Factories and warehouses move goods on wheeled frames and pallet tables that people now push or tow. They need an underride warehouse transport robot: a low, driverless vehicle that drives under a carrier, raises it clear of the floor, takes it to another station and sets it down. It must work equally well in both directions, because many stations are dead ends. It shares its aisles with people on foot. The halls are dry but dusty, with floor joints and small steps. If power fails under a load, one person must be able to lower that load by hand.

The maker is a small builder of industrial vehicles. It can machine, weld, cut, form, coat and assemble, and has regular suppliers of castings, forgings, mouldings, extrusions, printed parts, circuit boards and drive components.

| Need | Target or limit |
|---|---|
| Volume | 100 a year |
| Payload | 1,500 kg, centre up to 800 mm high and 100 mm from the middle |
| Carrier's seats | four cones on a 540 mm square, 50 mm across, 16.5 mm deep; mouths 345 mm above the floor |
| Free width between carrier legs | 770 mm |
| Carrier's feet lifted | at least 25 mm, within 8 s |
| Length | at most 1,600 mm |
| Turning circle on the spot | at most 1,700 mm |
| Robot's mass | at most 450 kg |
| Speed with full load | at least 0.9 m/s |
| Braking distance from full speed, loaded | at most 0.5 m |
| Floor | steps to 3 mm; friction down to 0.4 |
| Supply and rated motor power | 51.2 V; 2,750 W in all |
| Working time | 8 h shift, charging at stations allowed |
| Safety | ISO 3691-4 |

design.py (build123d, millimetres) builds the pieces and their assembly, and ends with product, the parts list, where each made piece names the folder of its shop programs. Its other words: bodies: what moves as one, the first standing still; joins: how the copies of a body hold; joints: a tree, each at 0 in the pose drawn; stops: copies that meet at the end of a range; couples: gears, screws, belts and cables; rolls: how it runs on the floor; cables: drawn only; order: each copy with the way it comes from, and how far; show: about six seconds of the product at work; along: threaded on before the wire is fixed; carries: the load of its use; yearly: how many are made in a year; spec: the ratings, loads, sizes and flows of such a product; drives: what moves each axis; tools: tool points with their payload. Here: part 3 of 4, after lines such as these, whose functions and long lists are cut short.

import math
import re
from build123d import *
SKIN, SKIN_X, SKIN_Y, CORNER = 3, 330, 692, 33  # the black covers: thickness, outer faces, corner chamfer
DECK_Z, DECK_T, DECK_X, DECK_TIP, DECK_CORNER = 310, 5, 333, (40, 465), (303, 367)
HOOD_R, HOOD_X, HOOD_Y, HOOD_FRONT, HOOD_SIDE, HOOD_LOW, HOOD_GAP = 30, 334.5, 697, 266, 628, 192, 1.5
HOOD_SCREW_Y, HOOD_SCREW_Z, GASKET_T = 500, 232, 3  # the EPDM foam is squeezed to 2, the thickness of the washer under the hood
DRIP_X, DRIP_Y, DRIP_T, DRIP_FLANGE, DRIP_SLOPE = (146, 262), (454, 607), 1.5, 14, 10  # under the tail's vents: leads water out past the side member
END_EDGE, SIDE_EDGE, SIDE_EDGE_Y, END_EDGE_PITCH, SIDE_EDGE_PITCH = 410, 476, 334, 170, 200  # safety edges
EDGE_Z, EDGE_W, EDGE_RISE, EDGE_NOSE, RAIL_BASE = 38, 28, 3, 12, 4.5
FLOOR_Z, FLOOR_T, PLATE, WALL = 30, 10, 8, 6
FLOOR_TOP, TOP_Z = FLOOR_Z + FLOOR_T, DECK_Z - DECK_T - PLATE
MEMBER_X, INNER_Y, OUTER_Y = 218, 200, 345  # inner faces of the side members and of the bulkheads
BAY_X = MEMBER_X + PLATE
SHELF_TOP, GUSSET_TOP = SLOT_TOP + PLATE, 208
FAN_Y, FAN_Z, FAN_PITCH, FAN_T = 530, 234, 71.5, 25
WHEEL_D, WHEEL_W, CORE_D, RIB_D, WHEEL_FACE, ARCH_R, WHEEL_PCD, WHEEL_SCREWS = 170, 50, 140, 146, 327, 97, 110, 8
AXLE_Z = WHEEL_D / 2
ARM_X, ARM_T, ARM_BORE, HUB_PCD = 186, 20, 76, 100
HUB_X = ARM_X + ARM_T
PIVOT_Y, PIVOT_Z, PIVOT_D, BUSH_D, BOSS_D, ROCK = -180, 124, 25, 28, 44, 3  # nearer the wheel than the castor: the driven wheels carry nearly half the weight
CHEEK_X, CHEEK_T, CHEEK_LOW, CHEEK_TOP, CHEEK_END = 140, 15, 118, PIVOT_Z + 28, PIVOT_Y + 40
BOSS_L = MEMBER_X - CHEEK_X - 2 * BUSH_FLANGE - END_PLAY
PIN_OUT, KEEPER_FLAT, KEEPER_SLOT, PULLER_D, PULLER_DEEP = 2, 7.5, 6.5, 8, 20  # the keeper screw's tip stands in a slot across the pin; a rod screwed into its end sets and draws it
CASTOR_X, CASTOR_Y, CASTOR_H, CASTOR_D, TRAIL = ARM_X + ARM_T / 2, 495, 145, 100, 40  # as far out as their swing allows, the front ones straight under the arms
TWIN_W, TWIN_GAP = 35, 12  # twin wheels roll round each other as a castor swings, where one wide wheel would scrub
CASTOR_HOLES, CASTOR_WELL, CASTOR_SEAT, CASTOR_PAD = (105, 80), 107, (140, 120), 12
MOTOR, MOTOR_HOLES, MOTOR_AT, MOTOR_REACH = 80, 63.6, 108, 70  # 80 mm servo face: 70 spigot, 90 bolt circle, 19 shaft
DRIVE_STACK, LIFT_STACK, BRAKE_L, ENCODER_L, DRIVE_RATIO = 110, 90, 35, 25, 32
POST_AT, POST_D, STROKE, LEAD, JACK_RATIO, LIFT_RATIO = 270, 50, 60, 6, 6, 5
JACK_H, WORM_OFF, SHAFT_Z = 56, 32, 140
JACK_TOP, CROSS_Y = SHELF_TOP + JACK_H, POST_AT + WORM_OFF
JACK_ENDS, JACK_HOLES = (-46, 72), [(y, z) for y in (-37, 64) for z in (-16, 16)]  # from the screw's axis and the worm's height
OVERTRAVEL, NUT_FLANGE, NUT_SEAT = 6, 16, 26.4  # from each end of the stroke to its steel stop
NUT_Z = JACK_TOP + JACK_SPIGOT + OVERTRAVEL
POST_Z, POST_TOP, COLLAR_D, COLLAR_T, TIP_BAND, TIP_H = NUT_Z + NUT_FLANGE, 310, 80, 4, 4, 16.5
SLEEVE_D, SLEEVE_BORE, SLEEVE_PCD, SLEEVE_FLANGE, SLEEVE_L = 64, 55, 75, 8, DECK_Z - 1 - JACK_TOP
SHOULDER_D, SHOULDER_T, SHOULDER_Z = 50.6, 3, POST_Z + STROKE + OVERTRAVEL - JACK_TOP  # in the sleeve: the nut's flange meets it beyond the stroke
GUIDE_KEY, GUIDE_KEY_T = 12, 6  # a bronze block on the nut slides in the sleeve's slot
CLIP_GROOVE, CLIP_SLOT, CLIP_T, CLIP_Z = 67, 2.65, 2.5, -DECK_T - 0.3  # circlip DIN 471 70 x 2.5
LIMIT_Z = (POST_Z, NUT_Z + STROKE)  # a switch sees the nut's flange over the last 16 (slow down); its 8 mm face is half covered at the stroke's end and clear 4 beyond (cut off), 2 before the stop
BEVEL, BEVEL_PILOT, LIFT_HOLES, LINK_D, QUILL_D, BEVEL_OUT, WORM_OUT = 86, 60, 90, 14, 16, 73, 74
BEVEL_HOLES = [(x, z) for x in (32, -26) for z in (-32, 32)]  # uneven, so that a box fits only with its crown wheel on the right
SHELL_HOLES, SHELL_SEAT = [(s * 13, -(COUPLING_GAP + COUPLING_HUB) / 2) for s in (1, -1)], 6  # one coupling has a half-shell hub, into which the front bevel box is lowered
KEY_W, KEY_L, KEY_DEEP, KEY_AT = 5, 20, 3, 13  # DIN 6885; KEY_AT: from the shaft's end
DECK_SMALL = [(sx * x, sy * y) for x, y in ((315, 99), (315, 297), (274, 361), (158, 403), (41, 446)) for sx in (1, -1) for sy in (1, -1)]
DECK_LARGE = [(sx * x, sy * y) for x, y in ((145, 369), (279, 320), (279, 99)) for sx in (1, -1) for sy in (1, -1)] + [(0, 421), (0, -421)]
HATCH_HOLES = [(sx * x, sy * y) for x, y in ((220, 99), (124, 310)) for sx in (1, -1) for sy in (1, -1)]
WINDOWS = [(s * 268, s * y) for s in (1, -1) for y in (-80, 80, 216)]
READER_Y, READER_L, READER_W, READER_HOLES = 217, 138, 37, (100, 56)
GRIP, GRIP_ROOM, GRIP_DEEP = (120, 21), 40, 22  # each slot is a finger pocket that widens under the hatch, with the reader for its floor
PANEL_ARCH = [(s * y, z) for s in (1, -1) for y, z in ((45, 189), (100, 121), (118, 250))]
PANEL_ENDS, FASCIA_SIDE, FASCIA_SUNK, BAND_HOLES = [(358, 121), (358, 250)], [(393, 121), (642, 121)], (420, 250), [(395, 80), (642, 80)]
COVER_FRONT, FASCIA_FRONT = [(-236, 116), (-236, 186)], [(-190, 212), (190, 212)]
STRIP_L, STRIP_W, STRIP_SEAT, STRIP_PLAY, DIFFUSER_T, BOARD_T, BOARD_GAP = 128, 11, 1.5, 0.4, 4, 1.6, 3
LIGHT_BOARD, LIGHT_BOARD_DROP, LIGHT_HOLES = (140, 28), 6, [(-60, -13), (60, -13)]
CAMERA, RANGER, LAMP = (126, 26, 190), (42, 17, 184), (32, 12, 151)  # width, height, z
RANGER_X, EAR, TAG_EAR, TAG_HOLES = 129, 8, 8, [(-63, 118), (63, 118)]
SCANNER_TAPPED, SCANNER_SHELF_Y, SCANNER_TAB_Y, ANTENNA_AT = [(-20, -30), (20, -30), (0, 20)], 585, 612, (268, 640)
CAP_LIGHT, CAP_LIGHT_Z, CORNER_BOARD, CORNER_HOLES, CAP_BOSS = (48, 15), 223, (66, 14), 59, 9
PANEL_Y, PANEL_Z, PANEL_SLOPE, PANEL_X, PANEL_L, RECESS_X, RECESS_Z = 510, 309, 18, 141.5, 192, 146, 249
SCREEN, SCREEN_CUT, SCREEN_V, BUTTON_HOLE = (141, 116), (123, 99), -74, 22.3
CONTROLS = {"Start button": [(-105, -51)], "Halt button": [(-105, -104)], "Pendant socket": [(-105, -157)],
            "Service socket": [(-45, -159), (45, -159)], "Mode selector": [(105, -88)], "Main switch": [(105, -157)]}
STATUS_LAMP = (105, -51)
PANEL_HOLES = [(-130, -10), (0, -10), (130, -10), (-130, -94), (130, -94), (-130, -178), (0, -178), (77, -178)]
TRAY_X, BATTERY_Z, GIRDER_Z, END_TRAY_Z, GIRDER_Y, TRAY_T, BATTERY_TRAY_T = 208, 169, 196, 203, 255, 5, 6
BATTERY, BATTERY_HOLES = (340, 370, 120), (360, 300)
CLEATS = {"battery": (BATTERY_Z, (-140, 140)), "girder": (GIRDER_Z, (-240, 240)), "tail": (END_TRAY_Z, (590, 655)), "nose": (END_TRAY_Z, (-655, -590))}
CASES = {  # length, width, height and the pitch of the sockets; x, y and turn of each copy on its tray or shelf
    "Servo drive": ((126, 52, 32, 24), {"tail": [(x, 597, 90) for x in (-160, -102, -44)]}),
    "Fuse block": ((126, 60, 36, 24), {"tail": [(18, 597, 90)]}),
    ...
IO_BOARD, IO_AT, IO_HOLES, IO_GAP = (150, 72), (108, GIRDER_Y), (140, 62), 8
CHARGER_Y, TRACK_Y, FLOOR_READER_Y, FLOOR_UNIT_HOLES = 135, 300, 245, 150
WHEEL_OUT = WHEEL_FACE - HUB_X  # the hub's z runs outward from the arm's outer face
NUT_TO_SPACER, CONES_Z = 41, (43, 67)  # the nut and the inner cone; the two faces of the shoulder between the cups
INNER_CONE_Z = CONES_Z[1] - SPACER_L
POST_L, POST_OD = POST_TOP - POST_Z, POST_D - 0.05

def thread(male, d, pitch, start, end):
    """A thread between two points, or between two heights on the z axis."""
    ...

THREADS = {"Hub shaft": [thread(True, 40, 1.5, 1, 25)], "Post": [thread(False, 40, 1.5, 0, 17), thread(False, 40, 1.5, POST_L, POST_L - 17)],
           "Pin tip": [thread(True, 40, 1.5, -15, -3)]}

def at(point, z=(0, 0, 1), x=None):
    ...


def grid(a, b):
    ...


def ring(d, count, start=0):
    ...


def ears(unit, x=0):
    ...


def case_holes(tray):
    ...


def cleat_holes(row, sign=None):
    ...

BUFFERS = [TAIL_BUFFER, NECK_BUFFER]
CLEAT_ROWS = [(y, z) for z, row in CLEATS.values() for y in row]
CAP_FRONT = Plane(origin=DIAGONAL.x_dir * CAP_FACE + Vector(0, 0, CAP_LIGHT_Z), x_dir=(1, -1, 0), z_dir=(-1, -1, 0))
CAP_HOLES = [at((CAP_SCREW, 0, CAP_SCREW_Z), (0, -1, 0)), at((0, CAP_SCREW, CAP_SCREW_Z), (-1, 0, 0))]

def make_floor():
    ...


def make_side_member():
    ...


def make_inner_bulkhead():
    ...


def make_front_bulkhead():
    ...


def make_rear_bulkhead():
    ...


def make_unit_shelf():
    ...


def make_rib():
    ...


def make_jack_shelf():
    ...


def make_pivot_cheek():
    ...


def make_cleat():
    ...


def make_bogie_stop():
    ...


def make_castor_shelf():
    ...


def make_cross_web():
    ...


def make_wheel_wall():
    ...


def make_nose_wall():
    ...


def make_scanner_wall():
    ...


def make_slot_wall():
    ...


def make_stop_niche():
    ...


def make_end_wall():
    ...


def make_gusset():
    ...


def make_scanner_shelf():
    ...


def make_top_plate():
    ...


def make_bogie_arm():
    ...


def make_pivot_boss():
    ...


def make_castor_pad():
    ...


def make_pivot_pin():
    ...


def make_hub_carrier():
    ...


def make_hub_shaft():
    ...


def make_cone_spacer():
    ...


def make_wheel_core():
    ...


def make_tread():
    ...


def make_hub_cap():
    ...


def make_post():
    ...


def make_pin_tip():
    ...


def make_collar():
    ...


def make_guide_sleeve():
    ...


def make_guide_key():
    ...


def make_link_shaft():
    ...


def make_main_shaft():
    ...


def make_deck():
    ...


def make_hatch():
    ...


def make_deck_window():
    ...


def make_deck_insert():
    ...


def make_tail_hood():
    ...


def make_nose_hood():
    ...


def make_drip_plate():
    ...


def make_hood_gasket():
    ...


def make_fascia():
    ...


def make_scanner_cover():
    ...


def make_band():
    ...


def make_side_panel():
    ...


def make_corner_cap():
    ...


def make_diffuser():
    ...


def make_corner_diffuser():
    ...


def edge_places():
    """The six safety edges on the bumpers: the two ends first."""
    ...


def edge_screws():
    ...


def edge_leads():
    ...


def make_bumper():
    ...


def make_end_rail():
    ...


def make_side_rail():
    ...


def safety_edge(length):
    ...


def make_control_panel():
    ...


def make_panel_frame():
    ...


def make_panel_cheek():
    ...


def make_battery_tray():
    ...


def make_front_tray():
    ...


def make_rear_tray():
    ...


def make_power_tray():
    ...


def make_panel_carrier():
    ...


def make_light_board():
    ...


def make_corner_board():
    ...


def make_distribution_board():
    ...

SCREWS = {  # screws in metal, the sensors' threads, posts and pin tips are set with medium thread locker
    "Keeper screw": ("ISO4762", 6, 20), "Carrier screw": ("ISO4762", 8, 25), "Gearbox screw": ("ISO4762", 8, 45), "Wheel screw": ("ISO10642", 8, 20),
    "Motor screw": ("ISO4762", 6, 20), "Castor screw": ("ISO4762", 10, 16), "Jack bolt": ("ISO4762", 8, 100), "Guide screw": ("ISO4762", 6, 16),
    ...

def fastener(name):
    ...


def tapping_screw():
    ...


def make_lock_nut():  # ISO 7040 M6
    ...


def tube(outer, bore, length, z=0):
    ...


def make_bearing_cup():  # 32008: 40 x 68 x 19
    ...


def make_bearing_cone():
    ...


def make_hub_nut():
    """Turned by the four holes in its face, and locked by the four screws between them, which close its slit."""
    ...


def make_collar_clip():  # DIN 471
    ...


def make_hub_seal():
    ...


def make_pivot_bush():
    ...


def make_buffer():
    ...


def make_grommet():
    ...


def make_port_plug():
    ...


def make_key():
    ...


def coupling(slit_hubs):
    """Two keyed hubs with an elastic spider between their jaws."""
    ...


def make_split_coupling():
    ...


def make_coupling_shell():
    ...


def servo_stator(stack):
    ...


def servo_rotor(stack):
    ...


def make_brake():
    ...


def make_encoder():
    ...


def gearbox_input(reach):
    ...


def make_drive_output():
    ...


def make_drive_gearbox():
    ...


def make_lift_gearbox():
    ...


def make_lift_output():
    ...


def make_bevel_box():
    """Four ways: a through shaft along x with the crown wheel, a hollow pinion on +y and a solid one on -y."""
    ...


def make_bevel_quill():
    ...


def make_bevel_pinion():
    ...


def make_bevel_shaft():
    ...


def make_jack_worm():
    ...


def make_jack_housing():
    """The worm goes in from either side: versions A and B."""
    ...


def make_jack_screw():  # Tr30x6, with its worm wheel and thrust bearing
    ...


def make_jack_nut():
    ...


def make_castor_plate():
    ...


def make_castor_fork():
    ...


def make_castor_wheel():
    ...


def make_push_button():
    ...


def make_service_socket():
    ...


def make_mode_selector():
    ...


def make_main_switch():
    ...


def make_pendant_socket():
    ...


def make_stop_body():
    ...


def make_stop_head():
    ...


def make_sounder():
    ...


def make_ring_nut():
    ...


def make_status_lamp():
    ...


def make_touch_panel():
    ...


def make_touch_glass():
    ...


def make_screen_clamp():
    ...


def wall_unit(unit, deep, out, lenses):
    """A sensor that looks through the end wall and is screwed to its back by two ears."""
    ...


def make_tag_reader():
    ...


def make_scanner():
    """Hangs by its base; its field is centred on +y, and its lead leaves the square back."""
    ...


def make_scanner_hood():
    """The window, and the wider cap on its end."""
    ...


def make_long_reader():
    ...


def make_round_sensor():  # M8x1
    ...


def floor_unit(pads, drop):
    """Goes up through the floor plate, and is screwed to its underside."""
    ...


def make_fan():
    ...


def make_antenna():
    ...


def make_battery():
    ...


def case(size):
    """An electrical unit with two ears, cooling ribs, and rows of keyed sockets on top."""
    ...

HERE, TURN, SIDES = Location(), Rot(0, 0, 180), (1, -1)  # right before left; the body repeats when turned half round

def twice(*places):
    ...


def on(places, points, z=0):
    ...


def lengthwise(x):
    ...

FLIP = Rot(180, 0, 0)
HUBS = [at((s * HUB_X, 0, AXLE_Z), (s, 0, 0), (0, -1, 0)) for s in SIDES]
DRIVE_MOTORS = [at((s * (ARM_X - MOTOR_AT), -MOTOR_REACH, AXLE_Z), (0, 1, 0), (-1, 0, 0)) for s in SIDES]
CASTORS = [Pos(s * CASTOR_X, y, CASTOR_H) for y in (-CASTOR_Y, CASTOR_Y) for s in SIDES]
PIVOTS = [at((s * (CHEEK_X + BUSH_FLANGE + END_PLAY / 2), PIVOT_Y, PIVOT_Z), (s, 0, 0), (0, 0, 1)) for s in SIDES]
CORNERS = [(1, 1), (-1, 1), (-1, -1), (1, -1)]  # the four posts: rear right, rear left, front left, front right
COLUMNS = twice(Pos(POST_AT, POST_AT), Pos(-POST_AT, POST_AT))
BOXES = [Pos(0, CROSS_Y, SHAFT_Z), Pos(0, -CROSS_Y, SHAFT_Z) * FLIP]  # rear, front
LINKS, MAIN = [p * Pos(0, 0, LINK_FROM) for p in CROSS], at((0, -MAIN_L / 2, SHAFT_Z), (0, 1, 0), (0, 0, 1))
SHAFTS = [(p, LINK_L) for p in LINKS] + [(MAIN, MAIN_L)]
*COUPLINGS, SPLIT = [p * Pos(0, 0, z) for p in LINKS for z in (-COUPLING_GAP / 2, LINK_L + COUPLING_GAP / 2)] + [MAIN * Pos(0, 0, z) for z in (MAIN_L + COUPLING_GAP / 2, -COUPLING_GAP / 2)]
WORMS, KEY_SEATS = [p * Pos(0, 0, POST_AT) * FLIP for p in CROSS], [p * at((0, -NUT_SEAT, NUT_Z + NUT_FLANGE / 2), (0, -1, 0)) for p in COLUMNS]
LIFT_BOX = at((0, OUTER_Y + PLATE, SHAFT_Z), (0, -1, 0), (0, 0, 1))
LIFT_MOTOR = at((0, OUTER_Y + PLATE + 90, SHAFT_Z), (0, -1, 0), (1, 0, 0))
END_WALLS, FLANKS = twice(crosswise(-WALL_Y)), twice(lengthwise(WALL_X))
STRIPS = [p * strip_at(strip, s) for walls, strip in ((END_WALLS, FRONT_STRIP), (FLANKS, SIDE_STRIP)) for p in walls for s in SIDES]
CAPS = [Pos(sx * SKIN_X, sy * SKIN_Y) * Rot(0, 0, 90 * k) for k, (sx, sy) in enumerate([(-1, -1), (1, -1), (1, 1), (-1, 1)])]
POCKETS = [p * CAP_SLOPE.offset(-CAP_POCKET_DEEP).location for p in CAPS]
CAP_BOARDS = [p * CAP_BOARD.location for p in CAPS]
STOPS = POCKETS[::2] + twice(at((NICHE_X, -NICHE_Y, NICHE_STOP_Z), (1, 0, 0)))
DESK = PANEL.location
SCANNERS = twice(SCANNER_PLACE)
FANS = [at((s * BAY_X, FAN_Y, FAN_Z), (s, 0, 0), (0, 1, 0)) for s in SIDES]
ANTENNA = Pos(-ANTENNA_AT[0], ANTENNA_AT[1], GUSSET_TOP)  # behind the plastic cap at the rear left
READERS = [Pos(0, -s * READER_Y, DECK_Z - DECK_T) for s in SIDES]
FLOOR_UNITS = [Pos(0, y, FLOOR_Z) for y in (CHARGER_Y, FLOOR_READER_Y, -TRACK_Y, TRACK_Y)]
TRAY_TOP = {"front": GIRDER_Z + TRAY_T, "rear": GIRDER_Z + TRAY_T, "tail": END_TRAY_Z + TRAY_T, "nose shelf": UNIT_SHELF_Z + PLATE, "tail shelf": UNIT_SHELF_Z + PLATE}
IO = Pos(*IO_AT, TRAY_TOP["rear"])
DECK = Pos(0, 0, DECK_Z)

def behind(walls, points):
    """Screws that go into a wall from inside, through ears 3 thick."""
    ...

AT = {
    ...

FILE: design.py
    "Top plate": [Pos(0, 0, TOP_Z)],

    "Bogie arm": [lengthwise(ARM_X), lengthwise(-HUB_X)],
    "Pivot boss": PIVOTS,
    "Castor pad": CASTORS[:2],
    "Pivot bush": [q for p in PIVOTS for q in (p * FLIP, p * Pos(0, 0, BOSS_L))],
    "Pivot pin": [at((s * (CHEEK_X - CHEEK_T - PIN_OUT), PIVOT_Y, PIVOT_Z), (s, 0, 0), (0, 0, 1)) for s in SIDES],
    "Keeper screw": [Pos(s * (CHEEK_X - CHEEK_T / 2), PIVOT_Y, CHEEK_TOP) for s in SIDES],
    "Buffer": [Pos(s * (ARM_X + ARM_T / 2), y, z) for s in SIDES for y, z in BUFFERS],
    "Hub carrier": HUBS, "Hub shaft": HUBS, "Wheel core": HUBS, "Tread": HUBS,
    "Bearing cup": [q for p in HUBS for q in (p * Pos(0, 0, CONES_Z[0]) * FLIP, p * Pos(0, 0, CONES_Z[1]))],
    "Bearing cone": [q for p in HUBS for q in (p * Pos(0, 0, INNER_CONE_Z) * FLIP, p * Pos(0, 0, CONES_Z[1]))],
    "Cone spacer": on(HUBS, [(0, 0)], INNER_CONE_Z),
    "Hub seal": on(HUBS, [(0, 0)], 88),
    "Hub nut": on(HUBS, [(0, 0)], INNER_CONE_Z - NUT_TO_SPACER),
    "Hub cap": on(HUBS, [(0, 0)], WHEEL_OUT - 1),
    "Carrier screw": on(HUBS, ring(HUB_PCD, 4), 10),
    "Gearbox screw": on(HUBS, ring(HUB_PCD, 4, 45), 10),
    "Wheel screw": on(HUBS, ring(WHEEL_PCD, WHEEL_SCREWS, 22.5), WHEEL_OUT),
    "Drive gearbox": on(HUBS, [(0, 0)], -ARM_T),
    "Drive input": [p * Rot(0, 180, 0) for p in DRIVE_MOTORS],
    "Drive motor": DRIVE_MOTORS,
    "Drive brake": on(DRIVE_MOTORS, [(0, 0)], -DRIVE_STACK),
    "Drive encoder": on(DRIVE_MOTORS, [(0, 0)], -DRIVE_STACK - BRAKE_L),
    "Motor screw": behind(on(DRIVE_MOTORS + [LIFT_MOTOR], [(0, 0)], -7), grid(MOTOR_HOLES, MOTOR_HOLES)),
    "Castor": CASTORS,
    "Castor wheel": [p * Pos(s * (TWIN_GAP + TWIN_W) / 2, TRAIL, CASTOR_D / 2 - CASTOR_H) * Rot(0, 90, 0) for p in CASTORS for s in SIDES],
    "Castor screw": [p * FLIP for p in on(CASTORS, grid(*CASTOR_HOLES), -6)],

    "Jack": on(COLUMNS[::2], [(0, 0)], SHELF_TOP), "Jack worm": WORMS[::2], "Jack nut": on(COLUMNS[::2], [(0, 0)], NUT_Z),
    "Jack B": on(COLUMNS[1::2], [(0, 0)], SHELF_TOP), "Jack worm B": WORMS[1::2], "Jack nut B": on(COLUMNS[1::2], [(0, 0)], NUT_Z),
    "Jack bolt": [at((sx * (2 * POST_AT - BAY_X), sy * (POST_AT + y), SHAFT_Z + z), (sx, 0, 0)) for sx, sy in CORNERS for y, z in JACK_HOLES],
    "Guide key": KEY_SEATS, "Guide screw": on(KEY_SEATS, [(0, 0)], GUIDE_KEY_T),
    "Post": on(COLUMNS, [(0, 0)], POST_Z),
    "Pin tip": on(COLUMNS, [(0, 0)], POST_TOP),
    "Guide sleeve": on(COLUMNS, [(0, 0)], JACK_TOP),
    "Guide bush": [p * Pos(0, 0, z) for p in COLUMNS for z in (JACK_TOP + SHOULDER_Z + SHOULDER_T, JACK_TOP + SLEEVE_L - 26)],
    "Wiper": on(COLUMNS, [(0, 0)], JACK_TOP + SLEEVE_L - 5),
    "Sleeve screw": on(COLUMNS, ring(SLEEVE_PCD, 4, 45), JACK_TOP + SLEEVE_FLANGE),
    "Collar": on(COLUMNS, [(0, 0)], DECK_Z), "Collar clip": on(COLUMNS, [(0, 0)], DECK_Z + CLIP_Z - CLIP_SLOT),
    "Limit switch": [at((POST_AT - 27.8, POST_AT, z), (1, 0, 0)) for z in LIMIT_Z],
    "Bevel box": BOXES,
    "Bevel shaft": [at(p.position, (1, 0, 0), (0, 0, 1)) for p in BOXES],
    "Bevel quill": [at(p.position, (0, s, 0), (0, 0, 1)) for p, s in zip(BOXES, SIDES)],
    "Bevel pinion": [at(p.position, (0, -s, 0), (0, 0, 1)) for p, s in zip(BOXES, SIDES)],
    "Bevel screw": [at((x, s * (OUTER_Y + PLATE), SHAFT_Z + z), (0, s, 0)) for s in SIDES for x, z in BEVEL_HOLES],
    "Link shaft": LINKS, "Main shaft": [MAIN],
    "Coupling": COUPLINGS, "Split coupling": [SPLIT], "Shell screw": [SPLIT * at((SHELL_SEAT, *hole), (1, 0, 0)) for hole in SHELL_HOLES],
    "Key": [p * at((LINK_D / 2 - KEY_DEEP, 0, z), (1, 0, 0), (0, 0, 1)) for p, length in SHAFTS for z in (KEY_AT, length - KEY_AT)],
    "Lift gearbox": [LIFT_BOX], "Lift input": [LIFT_MOTOR * Rot(0, 180, 0)], "Lift motor": [LIFT_MOTOR],
    "Lift brake": [LIFT_MOTOR * Pos(0, 0, -LIFT_STACK)], "Lift encoder": [LIFT_MOTOR * Pos(0, 0, -LIFT_STACK - BRAKE_L)],
    "Lift screw": behind([LIFT_BOX * Pos(0, 0, -7)], grid(LIFT_HOLES, LIFT_HOLES)),

    "Deck": [DECK], "Nose": [HERE], "Tail": [TURN], "Cover": twice(HERE),
    "Deck screw": on([DECK], DECK_SMALL), "Large deck screw": on([DECK], DECK_LARGE), "Hatch screw": on([DECK], HATCH_HOLES),
    "Deck window": on([HERE], WINDOWS, DECK_Z - DECK_T), "Deck sensor": on([HERE], WINDOWS, DECK_Z - DECK_T - 0.5),
    "Deck insert": READERS,
    "Insert screw": on(READERS, grid(*READER_HOLES), DECK_T),
    "Reader screw": [p * FLIP for p in on(READERS, [(-66, 0), (66, 0)], -GRIP_DEEP - 5)],
    "Brass insert": on(READERS, grid(*READER_HOLES)),
    "Hood gasket": twice(Pos(0, 0, DECK_Z - DECK_T)),
    "Hood washer": twice(Pos(0, -HOOD_SCREW_Y, DECK_Z - DECK_T), at((0, -SKIN_Y, HOOD_SCREW_Z), (0, -1, 0))),
    "Drip plate": [Pos(0, sum(DRIP_Y) / 2, DECK_Z - SKIN) * p for p in twice(HERE)],
    "Hood screw": twice(Pos(0, -HOOD_SCREW_Y, DECK_Z), at((0, -HOOD_Y, HOOD_SCREW_Z), (0, -1, 0))),

    "Side screw": on(FLANKS, PANEL_ARCH + [(s * y, z) for s in SIDES for y, z in PANEL_ENDS + FASCIA_SIDE], WALL + SKIN) + on(END_WALLS, COVER_FRONT, WALL + SKIN),
    "Sunk screw": on(FLANKS, [(s * FASCIA_SUNK[0], FASCIA_SUNK[1]) for s in SIDES] + [(-y, z) for y, z in BAND_HOLES], WALL + SKIN) + on(END_WALLS, FASCIA_FRONT, WALL + SKIN),
    "Port plug": on(FLANKS, [(-CROSS_Y, SHAFT_Z)], WALL + SKIN),
    "Diffuser": on(STRIPS, [(0, 0)], WALL),
    "Light board": on(STRIPS, [(0, 0)], -BOARD_GAP - BOARD_T),
    "Light spacer": on(STRIPS, LIGHT_HOLES, -BOARD_GAP),
    "Light screw": [p * FLIP for p in on(STRIPS, LIGHT_HOLES, -BOARD_GAP - BOARD_T)],
    "Corner cap": CAPS,
    "Cap screw": [p * hole for p in CAPS for hole in CAP_HOLES],
    "Corner diffuser": [p * CAP_FRONT.offset(1 - DIFFUSER_T).location for p in CAPS],
    "Corner board": on(CAP_BOARDS, [(0, 0)], -BOARD_T),
    "Corner screw": [p * FLIP for p in on(CAP_BOARDS, [(s * CORNER_HOLES / 2, 0) for s in SIDES], -BOARD_T)],
    "Stop": STOPS, "Sounder": POCKETS[1::2],
    "End rail": edge_places()[0], "Side rail": edge_places()[1], "Bumper screw": edge_screws(), "Grommet": on(edge_leads(), [(0, 0)], -RAIL_BASE),

    "Control panel": [DESK], "Panel screw": on([DESK], PANEL_HOLES),
    "Panel frame": [DESK * Pos(0, 0, -SKIN - TRAY_T)], "Panel cheek": [lengthwise(PANEL_X + 1), lengthwise(-PANEL_X - 1 - SKIN)],
    **{name: on([DESK], points) for name, points in CONTROLS.items()},
    "Ring nut": STOPS + POCKETS[1::2] + on([DESK], [p for points in CONTROLS.values() for p in points]),
    "Status lamp": on([DESK], [STATUS_LAMP]), "Lamp nut": on([DESK], [STATUS_LAMP], -SKIN - 3),
    "Touch panel": [DESK * Pos(0, SCREEN_V)],
    "Screen clamp": [DESK * Pos(0, SCREEN_V) * p for p in twice(Pos(SCREEN_CUT[0] / 2 - 0.5, 0))],
    "Depth camera": on(END_WALLS, [(0, CAMERA[2])]), "Spot lamp": on(END_WALLS, [(0, LAMP[2])]), "Tag reader": END_WALLS,
    "Range sensor": on(END_WALLS, [(s * RANGER_X, RANGER[2]) for s in SIDES]),
    "Sensor screw": behind(END_WALLS, ears(CAMERA) + ears(LAMP) + ears(RANGER, RANGER_X) + ears(RANGER, -RANGER_X)), "Tag screw": on(END_WALLS, TAG_HOLES, WALL),
    "Scanner": SCANNERS, "Scanner screw": on(SCANNERS, SCANNER_TAPPED, PLATE),
    "Fan": FANS, "Fan screw": on(FANS, grid(FAN_PITCH, FAN_PITCH), FAN_T),
    "Antenna": [ANTENNA], "Antenna nut": [ANTENNA * Pos(0, 0, -PLATE) * FLIP],
    "Charging contacts": FLOOR_UNITS[:1], "Floor reader": FLOOR_UNITS[1:2], "Track sensor": FLOOR_UNITS[2:],
    "Floor screw": behind(FLOOR_UNITS, [(s * FLOOR_UNIT_HOLES / 2, 0) for s in SIDES]),
    "Battery tray": [Pos(0, 0, BATTERY_Z)], "Girder tray": [Pos(0, 0, GIRDER_Z)], "End tray": [Pos(0, 0, END_TRAY_Z)],
    "Tray screw": [Pos(x, y, CLEATS[row][0] + (BATTERY_TRAY_T if row == "battery" else TRAY_T)) for row in CLEATS for x, y in cleat_holes(row)],
    "Battery": [Pos(0, 0, BATTERY_Z + BATTERY_TRAY_T)],
    "Battery screw": on([HERE], grid(*BATTERY_HOLES), BATTERY_Z + BATTERY_TRAY_T + 4),
    **{name: [Location((x, y, TRAY_TOP[where]), turn) for where, spots in places.items() for x, y, turn in spots] for name, (size, places) in CASES.items()},
    "Case screw": [Pos(x, y, top + 3) for where, top in TRAY_TOP.items() for x, y in case_holes(where)],
    "Distribution board": [IO * Pos(0, 0, IO_GAP)],
    "Board spacer": on([IO], grid(*IO_HOLES)), "Board screw": on([IO], grid(*IO_HOLES), IO_GAP + BOARD_T),
}


def put(shape, where):
    return [place * shape for place in AT[where]]


if __name__ == "__main__":
    assembly = Compound(children=[
        *put(make_floor(), "Floor"),  # Floor
        *put(make_side_member(), "Side member"),  # Side member
        *put(make_inner_bulkhead(), "Inner bulkhead"),  # Inner bulkhead
        *put(make_front_bulkhead(), "Front bulkhead"),  # Front bulkhead
        *put(make_rear_bulkhead(), "Rear bulkhead"),  # Rear bulkhead
        *put(make_unit_shelf(), "Unit shelf"),  # Unit shelf
        *put(make_rib(), "Rib"),  # Rib
        *put(make_jack_shelf(), "Jack shelf"),  # Jack shelf
        *put(make_pivot_cheek(), "Pivot cheek"),  # Pivot cheek
        *put(make_cleat(), "Cleat"),  # Cleat
        *put(make_bogie_stop(), "Bogie stop"),  # Bogie stop
        *put(make_castor_shelf(), "Castor shelf"),  # Castor shelf
        *put(make_cross_web(), "Cross web"),  # Cross web
        *put(make_wheel_wall(), "Wheel wall"),  # Wheel wall
        *put(make_nose_wall(), "Nose wall"),  # Nose wall
        *put(make_scanner_wall(), "Scanner wall"),  # Scanner wall
        *put(make_end_wall(), "End wall"),  # End wall
        *put(make_slot_wall(), "Slot wall"),  # Slot wall
        *put(make_stop_niche(), "Stop niche"),  # Stop niche
        *put(make_gusset(), "Gusset"),  # Gusset
        *put(make_scanner_shelf(), "Scanner shelf"),  # Scanner shelf
        *put(make_top_plate(), "Top plate"),  # Top plate
        *put(make_bogie_arm(), "Bogie arm"),  # Bogie arm
        *put(make_pivot_boss(), "Pivot boss"),  # Pivot boss
        *put(make_castor_pad(), "Castor pad"),  # Castor pad
        *put(make_pivot_bush(), "Pivot bush"),  # Pivot bush
        *put(make_pivot_pin(), "Pivot pin"),  # Pivot pin
        *put(make_buffer(), "Buffer"),  # Buffer
        *put(make_hub_carrier(), "Hub carrier"),  # Hub carrier
        *put(make_hub_shaft(), "Hub shaft"),  # Hub shaft
        *put(make_cone_spacer(), "Cone spacer"),  # Cone spacer
        *put(make_wheel_core(), "Wheel core"),  # Wheel core
        *put(make_tread(), "Tread"),  # Tread
        *put(make_bearing_cup(), "Bearing cup"),  # Bearing cup
        *put(make_hub_seal(), "Hub seal"),  # Hub seal
        *put(make_hub_nut(), "Hub nut"),  # Hub nut
        *put(make_hub_cap(), "Hub cap"),  # Hub cap
        *put(make_drive_gearbox(), "Drive gearbox"),  # Drive gearbox
        *put(make_bearing_cone(), "Bearing cone"),  # Bearing cone
        *put(make_drive_output(), "Drive gearbox"),  # Drive output
        *put(gearbox_input(MOTOR_REACH - 11.2), "Drive input"),  # Drive input
        *put(servo_stator(DRIVE_STACK), "Drive motor"),  # Drive motor
        *put(servo_rotor(DRIVE_STACK), "Drive motor"),  # Drive rotor
        *put(make_brake(), "Drive brake"),  # Drive brake
        *put(make_encoder(), "Drive encoder"),  # Drive encoder
        *put(make_castor_plate(), "Castor"),  # Castor plate
        *put(make_castor_fork(), "Castor"),  # Castor fork
        *put(make_castor_wheel(), "Castor wheel"),  # Castor wheel
        *put(make_jack_housing(), "Jack"),  # Jack housing
        *put(make_jack_screw(), "Jack"),  # Jack screw
        *put(make_jack_worm(), "Jack worm"),  # Jack worm
        *put(make_jack_nut(), "Jack nut"),  # Jack nut
        *put(make_jack_housing(), "Jack B"),  # Jack housing B
        *put(make_jack_screw(), "Jack B"),  # Jack screw B
        *put(make_jack_worm(), "Jack worm B"),  # Jack worm B
        *put(make_jack_nut(), "Jack nut B"),  # Jack nut B
        *put(make_guide_key(), "Guide key"),  # Guide key
        *put(make_post(), "Post"),  # Post
        *put(make_pin_tip(), "Pin tip"),  # Pin tip
        *put(make_guide_sleeve(), "Guide sleeve"),  # Guide sleeve
        *put(make_collar(), "Collar"),  # Collar
        *put(make_collar_clip(), "Collar clip"),  # Collar clip
        *put(make_bevel_box(), "Bevel box"),  # Bevel box
        *put(make_bevel_quill(), "Bevel quill"),  # Bevel quill
        *put(make_link_shaft(), "Link shaft"),  # Link shaft
        *put(coupling(SIDES), "Coupling"),  # Coupling
        *put(make_split_coupling(), "Split coupling"),  # Split coupling
        *put(make_coupling_shell(), "Split coupling"),  # Coupling shell
        *put(make_main_shaft(), "Main shaft"),  # Main shaft
        *put(make_key(), "Key"),  # Key
        *put(make_lift_gearbox(), "Lift gearbox"),  # Lift gearbox
        *put(tube(SLEEVE_BORE, POST_D, 20), "Guide bush"),  # Guide bush
        *put(tube(58, POST_OD, 5), "Wiper"),  # Wiper
        *put(make_round_sensor(), "Limit switch"),  # Limit switch
        *put(make_bevel_shaft(), "Bevel shaft"),  # Bevel shaft
        *put(make_bevel_pinion(), "Bevel pinion"),  # Bevel pinion
        *put(make_lift_output(), "Lift gearbox"),  # Lift output
        *put(gearbox_input(57.6), "Lift input"),  # Lift input
        *put(servo_stator(LIFT_STACK), "Lift motor"),  # Lift motor
        *put(servo_rotor(LIFT_STACK), "Lift motor"),  # Lift rotor
        *put(make_brake(), "Lift brake"),  # Lift brake
        *put(make_encoder(), "Lift encoder"),  # Lift encoder
        *put(make_deck(), "Deck"),  # Deck
        *put(make_hatch(), "Deck"),  # Hatch
        *put(make_deck_window(), "Deck window"),  # Deck window
        *put(make_round_sensor(), "Deck sensor"),  # Deck sensor
        *put(make_deck_insert(), "Deck insert"),  # Deck insert
        *put(make_long_reader(), "Deck insert"),  # Long reader
        *put(make_nose_hood(), "Nose"),  # Nose hood
        *put(make_tail_hood(), "Tail"),  # Tail hood
        *put(make_drip_plate(), "Drip plate"),  # Drip plate
        *put(make_hood_gasket(), "Hood gasket"),  # Hood gasket
        *put(tube(15, 5.3, DECK_T - SKIN), "Hood washer"),  # Hood washer
        *put(make_fascia(), "Cover"),  # Fascia
        *put(make_scanner_cover(), "Cover"),  # Scanner cover
        *put(make_band(), "Cover"),  # Band
        *put(make_side_panel(), "Cover"),  # Side panel
        *put(make_port_plug(), "Port plug"),  # Port plug
        *put(make_bumper(), "Cover"),  # Bumper
        *put(make_diffuser(), "Diffuser"),  # Diffuser
        *put(make_light_board(), "Light board"),  # Light board
        *put(make_corner_cap(), "Corner cap"),  # Corner cap
        *put(make_corner_diffuser(), "Corner diffuser"),  # Corner diffuser
        *put(make_corner_board(), "Corner board"),  # Corner board
        *put(make_sounder(), "Sounder"),  # Sounder
        *put(make_end_rail(), "End rail"),  # End rail
        *put(make_side_rail(), "Side rail"),  # Side rail
        *put(make_grommet(), "Grommet"),  # Grommet
        *put(make_control_panel(), "Control panel"),  # Control panel
        *put(safety_edge(END_EDGE), "End rail"),  # End edge
        *put(safety_edge(SIDE_EDGE), "Side rail"),  # Side edge
        *put(make_stop_body(), "Stop"),  # Stop body
        *put(make_stop_head(), "Stop"),  # Stop head
        *put(make_panel_frame(), "Panel frame"),  # Panel frame
        *put(make_panel_cheek(), "Panel cheek"),  # Panel cheek
        *put(make_push_button(), "Start button"),  # Start button
        *put(make_push_button(), "Halt button"),  # Halt button
        *put(make_pendant_socket(), "Pendant socket"),  # Pendant socket
        *put(make_service_socket(), "Service socket"),  # Service socket
        *put(make_mode_selector(), "Mode selector"),  # Mode selector
        *put(make_main_switch(), "Main switch"),  # Main switch
        *put(make_ring_nut(), "Ring nut"),  # Ring nut
        *put(make_status_lamp(), "Status lamp"),  # Status lamp
        *put(make_touch_panel(), "Touch panel"),  # Touch panel
        *put(make_screen_clamp(), "Screen clamp"),  # Screen clamp
        *put(make_tag_reader(), "Tag reader"),  # Tag reader
        *put(make_scanner(), "Scanner"),  # Scanner
        *put(make_fan(), "Fan"),  # Fan
        *put(make_antenna(), "Antenna"),  # Antenna
        *put(make_lock_nut(), "Antenna nut"),  # Antenna nut
        *put(make_battery(), "Battery"),  # Battery
        *put(make_battery_tray(), "Battery tray"),  # Battery tray
        *put(make_distribution_board(), "Distribution board"),  # Distribution board
        *put(tube(12, 8, 3), "Lamp nut"),  # Lamp nut
        *put(make_touch_glass(), "Touch panel"),  # Touch glass
        *put(make_scanner_hood(), "Scanner"),  # Scanner hood
        *put(wall_unit(CAMERA, 20, 5, (-47, -24, 0, 24, 47)), "Depth camera"),  # Depth camera
        *put(wall_unit(RANGER, 18, 6, (-12, 0, 12)), "Range sensor"),  # Range sensor
        *put(wall_unit(LAMP, 18, 4, (0,)), "Spot lamp"),  # Spot lamp
        *put(floor_unit(2, 15), "Charging contacts"),  # Charging contacts
        *put(floor_unit(1, 3), "Track sensor"),  # Track sensor
        *put(floor_unit(1, 5), "Floor reader"),  # Floor reader
        *put(make_front_tray(), "Girder tray"),  # Front tray
        *put(make_rear_tray(), "Girder tray"),  # Rear tray
        *put(make_power_tray(), "End tray"),  # Power tray
        *put(make_panel_carrier(), "End tray"),  # Panel carrier
        *put(case(CASES["Servo drive"][0]), "Servo drive"),  # Servo drive
        *put(case(CASES["Converter"][0]), "Converter"),  # Converter
        *put(case(CASES["Contactor"][0]), "Contactor"),  # Contactor
        *put(case(CASES["Precharge relay"][0]), "Precharge relay"),  # Precharge relay
        *put(case(CASES["Main fuse"][0]), "Main fuse"),  # Main fuse
        *put(case(CASES["Control fuse"][0]), "Control fuse"),  # Control fuse
        *put(case(CASES["Safety controller"][0]), "Safety controller"),  # Safety controller
        *put(case(CASES["Inertial sensor"][0]), "Inertial sensor"),  # Inertial sensor
        *put(case(CASES["Computer"][0]), "Computer"),  # Computer
        *put(case(CASES["Network switch"][0]), "Network switch"),  # Network switch
        *put(case(CASES["Wireless client"][0]), "Wireless client"),  # Wireless client
        *put(case(CASES["IO module"][0]), "IO module"),  # IO module
        *put(case(CASES["Fuse block"][0]), "Fuse block"),  # Fuse block
        *put(case(CASES["Brake module"][0]), "Brake module"),  # Brake module
        *put(tube(6, 3.2, BOARD_GAP), "Light spacer"),  # Light spacer
        *put(tube(6, 3.2, IO_GAP), "Board spacer"),  # Board spacer
        *put(tube(5, 4, 6, -6), "Brass insert"),  # Brass insert
        *put(tapping_screw(), "Reader screw"),  # Reader screw
        *put(tapping_screw(), "Corner screw"),  # Corner screw
        *put(fastener("Keeper screw"), "Keeper screw"),  # Keeper screw
        *put(fastener("Carrier screw"), "Carrier screw"),  # Carrier screw
        *put(fastener("Gearbox screw"), "Gearbox screw"),  # Gearbox screw
        *put(fastener("Wheel screw"), "Wheel screw"),  # Wheel screw
        *put(fastener("Motor screw"), "Motor screw"),  # Motor screw
        *put(fastener("Castor screw"), "Castor screw"),  # Castor screw
        *put(fastener("Jack bolt"), "Jack bolt"),  # Jack bolt
        *put(fastener("Guide screw"), "Guide screw"),  # Guide screw
        *put(fastener("Sleeve screw"), "Sleeve screw"),  # Sleeve screw
        *put(fastener("Bevel screw"), "Bevel screw"),  # Bevel screw
        *put(fastener("Lift screw"), "Lift screw"),  # Lift screw
        *put(fastener("Deck screw"), "Deck screw"),  # Deck screw
        *put(fastener("Large deck screw"), "Large deck screw"),  # Large deck screw
        *put(fastener("Hatch screw"), "Hatch screw"),  # Hatch screw
        *put(fastener("Insert screw"), "Insert screw"),  # Insert screw
        *put(fastener("Hood screw"), "Hood screw"),  # Hood screw
        *put(fastener("Side screw"), "Side screw"),  # Side screw
        *put(fastener("Sunk screw"), "Sunk screw"),  # Sunk screw
        *put(fastener("Light screw"), "Light screw"),  # Light screw
        *put(fastener("Cap screw"), "Cap screw"),  # Cap screw
        *put(fastener("Bumper screw"), "Bumper screw"),  # Bumper screw
        *put(fastener("Panel screw"), "Panel screw"),  # Panel screw
        *put(fastener("Sensor screw"), "Sensor screw"),  # Sensor screw
        *put(fastener("Tag screw"), "Tag screw"),  # Tag screw
        *put(fastener("Scanner screw"), "Scanner screw"),  # Scanner screw
        *put(fastener("Fan screw"), "Fan screw"),  # Fan screw
        *put(fastener("Floor screw"), "Floor screw"),  # Floor screw
        *put(fastener("Tray screw"), "Tray screw"),  # Tray screw
        *put(fastener("Battery screw"), "Battery screw"),  # Battery screw
        *put(fastener("Case screw"), "Case screw"),  # Case screw
        *put(fastener("Board screw"), "Board screw"),  # Board screw
        *put(fastener("Shell screw"), "Shell screw"),  # Shell screw
    ])

# ---------------------------------------------------------------- the product
YELLOW, BLACK, GREY = "#f4f41e paint", "#2b2b2e paint", "#8c8e92 paint"
S355, S235, DC01, ALLOY = "structural steel S355", "mild steel S235", "steel DC01", "alloy steel 42CrMo4"
FRAME = ["Floor", "Side member", "Inner bulkhead", "Front bulkhead", "Rear bulkhead", "Unit shelf", "Rib", "Jack shelf", "Pivot cheek", "Cleat", "Bogie stop", "Castor shelf",
         "Cross web", "Wheel wall", "Nose wall", "Scanner wall", "End wall", "Slot wall", "Gusset", "Scanner shelf", "Top plate"]
MADE = [(FRAME, S355, YELLOW), (["Stop niche", "Deck", "Hatch"], S235, YELLOW), (["Nose hood", "Tail hood", "Drip plate", "Band"], DC01, YELLOW),
        (["Fascia", "Scanner cover", "Side panel", "Control panel", "Panel cheek"], DC01, BLACK), (["Bumper", "Panel frame", "Panel carrier"], S235, BLACK),
        (["Bogie arm", "Pivot boss", "Castor pad"], S355, BLACK), (["Battery tray", "Front tray", "Rear tray", "Power tray"], S235, "zinc steel"),
        (["Hub carrier", "Guide sleeve", "Main shaft", "Link shaft", "Cone spacer"], "steel C45", "blackened steel"), (["Wheel core", "Collar"], "steel C45", GREY),
        (["Hub shaft", "Pivot pin"], ALLOY, "blackened steel"), (["Post", "Pin tip"], ALLOY, "chrome"), (["Hub cap"], "aluminium 6061-T6", "aluminium"),
        (["Guide key"], "phosphor bronze", "bronze"), (["Tread"], "rubber", "#e0a858 plastic"), (["Corner cap"], "PC-ABS", "#2b2b2e plastic"), (["Deck insert"], "PA12", BLACK),
        (["Diffuser", "Corner diffuser"], "acrylic", "#9dffb8 plastic"), (["Deck window"], "acrylic", "#262628 plastic"), (["Hood gasket"], "foam", "black rubber"),
        (["End rail", "Side rail"], "aluminium 6063-T6", BLACK), (["Light board", "Corner board", "Distribution board"], "FR4", "green plastic")]


def bought(name, material, finish, grams, threads=()):
    return {"bought": name, "material": material, "finish": finish, "grams": grams, **({"threads": list(threads)} if threads else {})}


def tapped(place, points, d, deep):
    """Tapped holes that go down from a face of a bought piece."""
    pitch = {4: 0.7, 6: 1, 8: 1.25}[d]
    return [thread(False, d, pitch, (place * Pos(*p)).position, (place * Pos(*p, -deep)).position) for p in points]


DRIVE_SERVO = "servo motor 48 V 1 kW, 3.18 N m to 3000 rpm, 3600 rpm at most, with 2.2 N m spring brake 24 V and safety encoder"
LIFT_SERVO = "servo motor 48 V 750 W, 2.39 N m, 3000 rpm, with 4 N m spring brake 24 V and encoder"
DRIVE_GEARS, LIFT_GEARS = "right-angle planetary gearbox 80, 32:1, 120 N m, peak 190", "planetary gearbox 80, 5:1, 50 N m"
JACK, JACK_B = (f"worm gearbox screw jack 10 kN, 6:1, right-hand worm, keyed shaft on side {side} and 8 mm hexagon socket opposite, with right-hand lead screw Tr30x6 and bronze nut" for side in "AB")
BEVEL_GEARS = "four-way bevel gearbox 86, 1:1, 30 N m, through shaft 14, one pinion with hollow shaft 16 and pilot 60, one with shaft 14"
SPLIT_JAWS = "jaw coupling size 19, 40 x 66, one clamp hub and one half-shell hub, bored 14 with keyway, 21 N m, peak 42"
CASTOR, BEARING = "heavy twin-wheel swivel castor, top plate 135 x 110, 145 high, two wheels 100 x 35 of polyurethane on cast iron, 700 kg", "taper roller bearing 32008, 40 x 68 x 19"
STOP, SCREEN_UNIT, SCANNER = "compact emergency stop 22 mm, 40 mm head, 2 NC, 24 V", "touch panel 4.3 inch, 24 V 3 W", "compact safety laser scanner 275 degrees, 24 V 4 W"
M22, M8_FINE, PLASTIC, DARK = [thread(True, 22, 1.5, -13, 0)], [thread(True, 8, 1, -24, 0)], "PA6", "#2e2e31 plastic"
ALU, STEEL = "aluminium A380", "steel C45"
DARK_SCREWS = ["Deck screw", "Large deck screw", "Hatch screw", "Insert screw", "Hood screw", "Sunk screw", "Tag screw"]
JACK_PARTS = {"Jack housing": ("cast iron", "#4f6f9a paint", 3300, tapped(Pos(0, 0, JACK_H), ring(SLEEVE_PCD, 4, 45), 6, 13)), "Jack worm": (STEEL, "steel", 160), "Jack screw": (STEEL, "steel", 1000),
              "Jack nut": ("phosphor bronze", "bronze", 290, [thread(True, 40, 1.5, NUT_FLANGE, NUT_FLANGE + 14), *tapped(at((0, -NUT_SEAT, NUT_FLANGE / 2), (0, -1, 0)), [(0, 0)], 6, 11.3)])}
BOUGHT = {
    "Drive motor": bought(DRIVE_SERVO, ALU, "black paint", 2300), "Drive rotor": bought(DRIVE_SERVO, STEEL, "steel", 1000),
    "Drive brake": bought(DRIVE_SERVO, STEEL, "zinc steel", 800), "Drive encoder": bought(DRIVE_SERVO, PLASTIC, "red plastic", 150),
    "Lift motor": bought(LIFT_SERVO, ALU, "black paint", 1900), "Lift rotor": bought(LIFT_SERVO, STEEL, "steel", 800),
    "Lift brake": bought(LIFT_SERVO, STEEL, "zinc steel", 700), "Lift encoder": bought(LIFT_SERVO, PLASTIC, "red plastic", 150),
    "Drive gearbox": bought(DRIVE_GEARS, STEEL, "#4f6f9a paint", 4200, tapped(HERE, ring(HUB_PCD, 4, 45), 8, 16) + tapped(at((MOTOR_REACH, 0, -MOTOR_AT), (1, 0, 0)), grid(MOTOR_HOLES, MOTOR_HOLES), 6, 14)),
    "Drive output": bought(DRIVE_GEARS, STEEL, "steel", 500), "Drive input": bought(DRIVE_GEARS, STEEL, "steel", 200),
    "Lift gearbox": bought(LIFT_GEARS, STEEL, "#4f6f9a paint", 2300, tapped(Pos(0, 0, -90) * FLIP, grid(MOTOR_HOLES, MOTOR_HOLES), 6, 14)),
    "Lift output": bought(LIFT_GEARS, STEEL, "steel", 550), "Lift input": bought(LIFT_GEARS, STEEL, "steel", 170),
    "Bevel box": bought(BEVEL_GEARS, "cast iron", "#4f6f9a paint", 3100, tapped(at((0, BEVEL / 2, 0), (0, 1, 0), (1, 0, 0)), BEVEL_HOLES, 6, 14)),
    "Bevel quill": bought(BEVEL_GEARS, STEEL, "steel", 140), "Bevel pinion": bought(BEVEL_GEARS, STEEL, "steel", 190), "Bevel shaft": bought(BEVEL_GEARS, STEEL, "steel", 300),
    **{name + version: bought(jack, *part) for version, jack in (("", JACK), (" B", JACK_B)) for name, part in JACK_PARTS.items()},
    "Coupling": bought("jaw coupling size 19, 40 x 66, clamp hubs bored 14 with keyway, 21 N m, peak 42", "aluminium 6061-T6", "aluminium", 160),
    "Split coupling": bought(SPLIT_JAWS, "aluminium 6061-T6", "aluminium", 130, tapped(at((0, 0, 0), (1, 0, 0), (0, 1, 0)), SHELL_HOLES, 6, 14)),
    "Coupling shell": bought(SPLIT_JAWS, "aluminium 6061-T6", "aluminium", 28),
    "Key": bought("parallel key DIN6885 A 5 x 5 x 20, steel C45", STEEL, "bright steel", 3.7),
    "Collar clip": {**bought("shaft circlip DIN 471 70 x 2.5, groove 67 x 2.65", "spring steel", "blackened spring steel", 22), "flexible": True},
    "Castor plate": bought(CASTOR, S235, "zinc steel", 1250), "Castor fork": bought(CASTOR, S235, "zinc steel", 1200), "Castor wheel": bought(CASTOR, "cast iron", "#b5651d plastic", 900),
    "Bearing cup": bought(BEARING, "bearing steel 100Cr6", "ground steel", 89), "Bearing cone": bought(BEARING, "bearing steel 100Cr6", "ground steel", 181),
    "Hub seal": bought("rotary shaft seal 50 x 72 x 8, type AS, nbr", "rubber", "black rubber", 37),
    "Hub nut": bought("precision lock nut M40x1.5, 58 x 22, with face holes and axial locking screws", STEEL, "blackened steel", 210, [thread(False, 40, 1.5, 0, 22)]),
    "Pivot bush": bought("flanged composite bush 25 x 28 x 21.5, flange 35", "mild steel strip with sintered bronze and PTFE lining", "tin-plated steel", 24),
    "Guide bush": bought("wrapped composite bush 50 x 55 x 20", "mild steel strip with sintered bronze and PTFE lining", "tin-plated steel", 62),
    "Wiper": bought("rod wiper 50 x 58 x 5, nbr", "rubber", "black rubber", 4),
    "Grommet": bought("cable grommet for a 7 hole, bore 3.4", "rubber", "black rubber", 0.3),
    "Port plug": bought("snap-in blanking plug for a 20 hole in sheet 3 thick", PLASTIC, "#2b2b2e plastic", 1),
    "Buffer": bought("rubber buffer 20 x 15 with M6 stud", "rubber", "black rubber", 14, [thread(True, 6, 1, -12, 0)]),
    "End edge": bought("safety switching edge 28 x 408, 24 V", "rubber", "#38383b rubber", 120), "Side edge": bought("safety switching edge 28 x 474, 24 V", "rubber", "#38383b rubber", 140),
    "Stop body": bought(STOP, PLASTIC, DARK, 35, M22), "Stop head": bought(STOP, PLASTIC, "#e0282c plastic", 14),
    "Sounder": bought("panel sounder 22 mm, 24 V 0.5 W", PLASTIC, "#77787c plastic", 40, M22),
    "Start button": bought("compact push button 22 mm, green, 1 NO, 24 V", PLASTIC, "#6fd048 plastic", 25, M22),
    "Halt button": bought("compact push button 22 mm, black, 1 NC, 24 V", PLASTIC, "#55565a plastic", 25, M22),
    "Mode selector": bought("compact selector 22 mm, 3 positions (automatic, by hand, brakes free), 24 V 3 A", PLASTIC, DARK, 30, M22),
    "Main switch": bought("battery control switch 22 mm, yellow knob, 60 V 2 A", PLASTIC, "#f2b630 plastic", 55, M22),
    "Service socket": bought("panel socket 22 mm with cap, Ethernet", PLASTIC, "#46474b plastic", 20, M22),
    "Pendant socket": bought("circular panel socket with cap, 8 poles, two of them for an outside supply, 24 V 3 A", "zinc", "nickel", 60, M22),
    "Ring nut": bought("ring nut M22x1.5", PLASTIC, "grey plastic", 3, [thread(False, 22, 1.5, -SKIN - 6, -SKIN)]),
    "Status lamp": bought("signal lamp 8 mm, 24 V 0.2 W", PLASTIC, "white plastic", 4, [thread(True, 8, 0.75, -14, 0)]),
    "Lamp nut": bought("ring nut M8x0.75", "brass C360", "nickel", 1.5, [thread(False, 8, 0.75, 0, 3)]),
    "Touch panel": bought(SCREEN_UNIT, "PC", "#d2d4d8 plastic", 330), "Touch glass": bought(SCREEN_UNIT, "PC", "#8fa3b8 plastic", 25), "Screen clamp": bought("mounting clip for a panel 3 thick", PLASTIC, DARK, 2),
    "Scanner": bought(SCANNER, ALU, DARK, 650, tapped(HERE, SCANNER_TAPPED, 6, 11)), "Scanner hood": bought(SCANNER, "PC", "#77787c plastic", 120),
    "Depth camera": bought("depth camera 24 V 3 W", ALU, "#55565a paint", 120), "Range sensor": bought("time-of-flight range sensor 24 V 1 W", PLASTIC, DARK, 25),
    "Spot lamp": bought("floor spot lamp 24 V 1 W", ALU, DARK, 20), "Tag reader": bought("forward-looking reader for the tags on stations, 24 V 2 W", PLASTIC, "#8a8b8f plastic", 130, tapped(HERE, TAG_HOLES, 4, TAG_EAR)),
    "Long reader": bought("carrier code reader 24 V 2 W", "PC", "#101012 plastic", 90),
    "Deck sensor": bought("optical load sensor M8, 24 V 0.3 W", "brass C360", "nickel", 10, M8_FINE), "Limit switch": bought("inductive sensor M8, 2 mm on all metals, 24 V 0.3 W", "brass C360", "nickel", 10, M8_FINE),
    "Floor reader": bought("RFID reader for floor tags, flush in steel, 24 V 2 W", PLASTIC, DARK, 220),
    "Track sensor": bought("magnetic track sensor 24 V 1 W", PLASTIC, DARK, 250), "Charging contacts": bought("sprung charging collector, two poles, 60 V 40 A", PLASTIC, "copper", 450),
    "Fan": bought("axial fan 80 x 80 x 25 with finger guards, 24 V 2 W", "PBT-GF30", "black plastic", 74),
    "Battery": bought("lithium iron phosphate battery 51.2 V 60 Ah with protection board and thermistors", S235, "#39598a paint", 30000),
    "Servo drive": bought("servo drive 48 V, 25 A, 60 A peak, with safe stop 1, safe torque off and a logic supply of its own, 24 V 5 W", ALU, "#55565a paint", 450),
    "Fuse block": bought("fuse block 80 V with three fuses 30 A, one fuse 10 A and a minus bar", PLASTIC, DARK, 320),
    "Brake module": bought("safe brake module 24 V, three outputs of 1 A, with a release input for an outside supply", "PC", "yellow plastic", 180),
    "Converter": bought("DC converter 48 V to 24 V, 240 W", ALU, "aluminium", 550), "Contactor": bought("DC contactor 100 A, coil 24 V 2 W", PLASTIC, DARK, 330),
    "Precharge relay": bought("precharge relay with resistor, coil 24 V", PLASTIC, "orange plastic", 70), "Main fuse": bought("fuse 80 A 80 V in its holder", PLASTIC, DARK, 180),
    "Control fuse": bought("fuse 10 A 80 V in its holder", PLASTIC, DARK, 35),
    "Safety controller": bought("safety controller with speed and direction monitor for two encoders, 24 V 6 W", "PC", "yellow plastic", 450), "Inertial sensor": bought("inertial sensor 24 V 1 W", ALU, "orange paint", 70),
    "Computer": bought("fanless navigation computer 24 V 20 W", ALU, "aluminium", 950), "Network switch": bought("Ethernet switch 24 V 4 W", ALU, "#55565a paint", 260),
    "Wireless client": bought("wireless client 24 V 4 W", "PC", "white plastic", 150),
    "Antenna": bought("puck antenna 2.4 and 5 GHz with M6 stud", "PC", DARK, 20, [thread(True, 6, 1, -17, 0)]),
    "IO module": bought("input and output module 24 V 3 W, 32 keyed ports, with safe inputs and Ethernet", "PC", "yellow plastic", 280),
    "Light spacer": bought("round spacer M3 x 3, bore 3.2, outside 6, nylon", PLASTIC, "white plastic", 0.1),
    "Board spacer": bought("round spacer M3 x 8, bore 3.2, outside 6, nylon", PLASTIC, "white plastic", 0.2),
    "Hood washer": bought("heavy washer DIN7349, 5.3 x 15 x 2", S235, "zinc steel", 2.4),
    "Brass insert": {"bought": "INSERT M4x6"},
    "Reader screw": {"bought": "TAPPING 2.9x9.5"}, "Corner screw": {"bought": "TAPPING 2.9x9.5"}, "Antenna nut": {"bought": "ISO7040 M6"},
    **{name: {"bought": f"{standard} M{d}x{length}", "finish": "blackened steel" if name in DARK_SCREWS else "zinc steel"} for name, (standard, d, length) in SCREWS.items()},
}
PIECES = {name: {"folder": name.lower().replace(" ", "_"), "material": material, "finish": finish, **({"threads": THREADS[name]} if name in THREADS else {})}
          for names, material, finish in MADE for name in names}


def n(name, *numbers):
    return [f"{name}-{k}" for k in numbers]


def every(*names):
    return [f"{name}-{k + 1}" for name in names for k in range(len(AT[name]))]


def share(name, k, size):
    """The k-th lot of a piece's copies."""
    return n(name, *range((k - 1) * size + 1, k * size + 1))


def kth(k, *names):
    return [f"{name}-{k}" for name in names]


def step(copies, way=None, travel=0, path=None):
    return {"put": copies, **({"path": path} if path else {"from": list(way), "travel": travel} if way else {})}


def axis_of(copy):
    name, _, k = copy.rpartition("-")
    return [round(v, 6) for v in Plane(AT[name][int(k) - 1]).z_dir]


def driven(copies, travel=30, sign=1, then=()):
    """Steps that bring each copy in along its own axis; those that lie the same way share a step. then: the rest of the way out."""
    ways = {}
    for copy in copies:
        ways.setdefault(tuple(sign * v + 0.0 for v in axis_of(copy)), []).append(copy)
    return [step(lot, way, travel, then and [[v * travel for v in way], *then]) for way, lot in ways.items()]


def group(name, steps, way=None, travel=0, path=None):
    return [{"group": name, "steps": steps}, step(["@" + name], way, travel, path)]


def joined(kind, one, others):
    return [[one, other, kind] for other in others]


def hinge(name, parent, point, axis, **more):
    return {"name": name, "type": "hinge", "on": parent, "moves": name, "at": list(point), "axis": list(axis), **more}


def geared(follows, drive, ratio, between):
    return {"follows": follows, "drive": drive, "ratio": ratio, "between": between, "unit": True}


X, Y, Z, DOWNWARD, OUT_ABOVE = (1, 0, 0), (0, 1, 0), (0, 0, 1), (0, 0, -1), [0, 0, 260]
BODIES, JOINS, JOINTS, COUPLES, STOP_FACES, DRIVES = {"frame": ["Floor-1"]}, [], [], [], [], []

# The frame: tabbed together, then MAG fillet welds; all round at castor shelves, cross web and cheeks, stitched elsewhere.
# No bead lies where a jack or a scanner sits: jack shelves are welded from below, on the bench, and ribs on the side away from the jack;
# scanner shelves along the side member's inner face and under the end wall. The tabs of both kinds of shelf are plug welded.
# The pivots' bores are then drilled and reamed in line from outside, through the holes in the wheel walls.
BULKHEADS = every("Front bulkhead", "Rear bulkhead")
JOINS += joined("weld", "Floor-1", BULKHEADS + every("Side member", "Inner bulkhead", "Pivot cheek", "Wheel wall", "Nose wall", "Slot wall", "Stop niche"))
JOINS += joined("weld", "Top plate-1", BULKHEADS + every("Side member", "Rib")) + joined("weld", "Cross web-1", every("Castor shelf", "Side member"))
for k in (1, 2):
    ribs, shelves, gussets = share("Rib", k, 4), share("Jack shelf", k, 2), share("Gusset", k, 2)
    JOINS += joined("weld", f"Side member-{k}", ribs + shelves + gussets + share("Cleat", k, len(CLEAT_ROWS)) + share("Bogie stop", k, 2) + kth(k, "Castor shelf") + BULKHEADS + every("Inner bulkhead", "End wall"))
    JOINS += joined("weld", shelves[0], ribs[:2]) + joined("weld", shelves[1], ribs[2:]) + joined("weld", f"Wheel wall-{k}", ribs[1:3])
    JOINS += joined("weld", f"Nose wall-{k}", [ribs[0], gussets[0]]) + joined("weld", f"Scanner wall-{k}", [ribs[3], gussets[1]])
    JOINS += joined("weld", f"Pivot cheek-{k}", ["Inner bulkhead-1", "Front bulkhead-1"]) + [[f"Unit shelf-{k}", BULKHEADS[k - 1], "weld"]]
    JOINS += [[gussets[0], f"End wall-{k}", "weld"], [gussets[1], f"End wall-{3 - k}", "weld"]]
    JOINS += joined("weld", f"Scanner shelf-{k}", kth(k, "Side member", "Scanner wall") + [f"End wall-{3 - k}"])


def side_steps(k, s):
    """A side member with what is tabbed into it, welded on the bench."""
    inward, out = (-s, 0, 0), (s, 0, 0)
    return [step(kth(k, "Side member")), step(share("Cleat", k, len(CLEAT_ROWS)), inward, 15), step(share("Bogie stop", k, 2), inward, 15), step(kth(k, "Castor shelf", "Scanner shelf"), DOWNWARD, 30),
            step(share("Rib", k, 4), out, 15), step(share("Jack shelf", k, 2), out, 110), step(share("Gusset", k, 2), out, 15)]


WELD_FRAME = [step(["Floor-1"]), step(every("Slot wall", "Stop niche"), Z, 20), *[s for k, side in enumerate(SIDES, 1) for s in group(f"side {k}", side_steps(k, side), Z, 300)],
              step(every("Pivot cheek"), Z, 300), step(every("Inner bulkhead") + BULKHEADS, Z, 300), step(every("Cross web"), Z, 120),
              *[step(kth(k, "Unit shelf"), path=[[0, -15 * s, 0], [0, 0, 120]]) for k, s in enumerate(SIDES, 1)],
              step(every("Top plate"), Z, 30), *driven(every("Wheel wall", "Nose wall", "Scanner wall", "End wall"))]

# Bogies, drives and castors; a level floor holds a bogie still, it rocks from buffer to buffer over ramps and sills.
# The driven wheels carry 45% of the weight, empty or loaded; on a dusty floor (friction 0.4) they grip to 1.35 m/s2 at the worst, and the ramps are set to 1.2.
# The rated 1,500 kg has its centre within 100 of the middle at 800 high, within 50 at 1,000, or in the middle at 1,200. All wheels then stay down at the drives' 1.2 m/s2,
# and to 2.0 sideways, where curves are held to 1.0. At rest its centre may lie 280 to one side, beyond the pins; more than 225 ahead, the frame nods onto the front bumper.
# When the power fails at speed, the spring brakes alone stop the full load at 1.06 to 1.16 m/s2, no harder than the ramps.
for k, (s, hand) in enumerate(zip(SIDES, ("right", "left")), 1):
    bogie, wheel, rotor = f"{hand} bogie", f"{hand} wheel", f"{hand} rotor"
    BODIES[bogie] = (kth(k, "Bogie arm", "Pivot boss", "Castor pad", "Castor plate", "Hub carrier", "Hub seal", "Drive gearbox", "Drive motor", "Drive brake", "Drive encoder")
                     + [c for name in ("Pivot bush", "Buffer", "Bearing cup") for c in share(name, k, 2)]
                     + [c for name in ("Carrier screw", "Gearbox screw", "Motor screw", "Castor screw") for c in share(name, k, 4)])
    BODIES[wheel] = kth(k, "Hub shaft", "Wheel core", "Tread", "Cone spacer", "Hub nut", "Hub cap", "Drive output") + share("Bearing cone", k, 2) + share("Wheel screw", k, WHEEL_SCREWS)
    BODIES[rotor] = kth(k, "Drive rotor", "Drive input")
    JOINS += joined("weld", f"Bogie arm-{k}", kth(k, "Pivot boss", "Castor pad")) + joined("press", f"Pivot boss-{k}", share("Pivot bush", k, 2))
    JOINS += joined("press", f"Hub carrier-{k}", share("Bearing cup", k, 2) + kth(k, "Hub seal")) + joined("press", f"Hub shaft-{k}", share("Bearing cone", k, 2) + kth(k, "Hub cap"))
    JOINS += [[f"Tread-{k}", f"Wheel core-{k}", "overmould"]]
    JOINTS += [hinge(bogie, "frame", (s * (CHEEK_X + MEMBER_X) / 2, PIVOT_Y, PIVOT_Z), X, range=[-ROCK, ROCK], holds_by="load"),  # the floor under both its wheels holds it
               hinge(wheel, bogie, (s * (WHEEL_FACE - WHEEL_W / 2), 0, AXLE_Z), X), hinge(rotor, bogie, DRIVE_MOTORS[k - 1].position, Y)]
    STOP_FACES += [{"joint": bogie, "at": a, "between": [b, c]} for a, b, c in zip((ROCK, -ROCK), share("Buffer", k, 2), share("Bogie stop", k, 2))]
    COUPLES += [geared(rotor, wheel, s * DRIVE_RATIO, kth(k, "Drive input", "Drive output"))]
    DRIVES += [{"joint": wheel, "by": kth(k, "Drive motor", "Drive rotor"), "rated": 92, "peak": 190, "speed": 675, "brake": True}]  # 3.18 N m x 32 x 0.9; the peak is the gearbox's
CASTOR_NAMES, ROLLERS = ["front right castor", "front left castor", "rear right castor", "rear left castor"], [["right wheel", "Tread-1"], ["left wheel", "Tread-2"]]
for k, (name, parent) in enumerate(zip(CASTOR_NAMES, ("right bogie", "left bogie", "frame", "frame")), 1):
    BODIES[name] = kth(k, "Castor fork")
    JOINTS += [hinge(name, parent, CASTORS[k - 1].position, Z)]
    for twin, copy, place in zip(("right", "left"), share("Castor wheel", k, 2), AT["Castor wheel"][2 * k - 2:]):
        wheel = f"{name} {twin} wheel"
        BODIES[wheel] = [copy]
        JOINTS += [hinge(wheel, name, place.position, X)]
        ROLLERS += [[wheel, copy]]
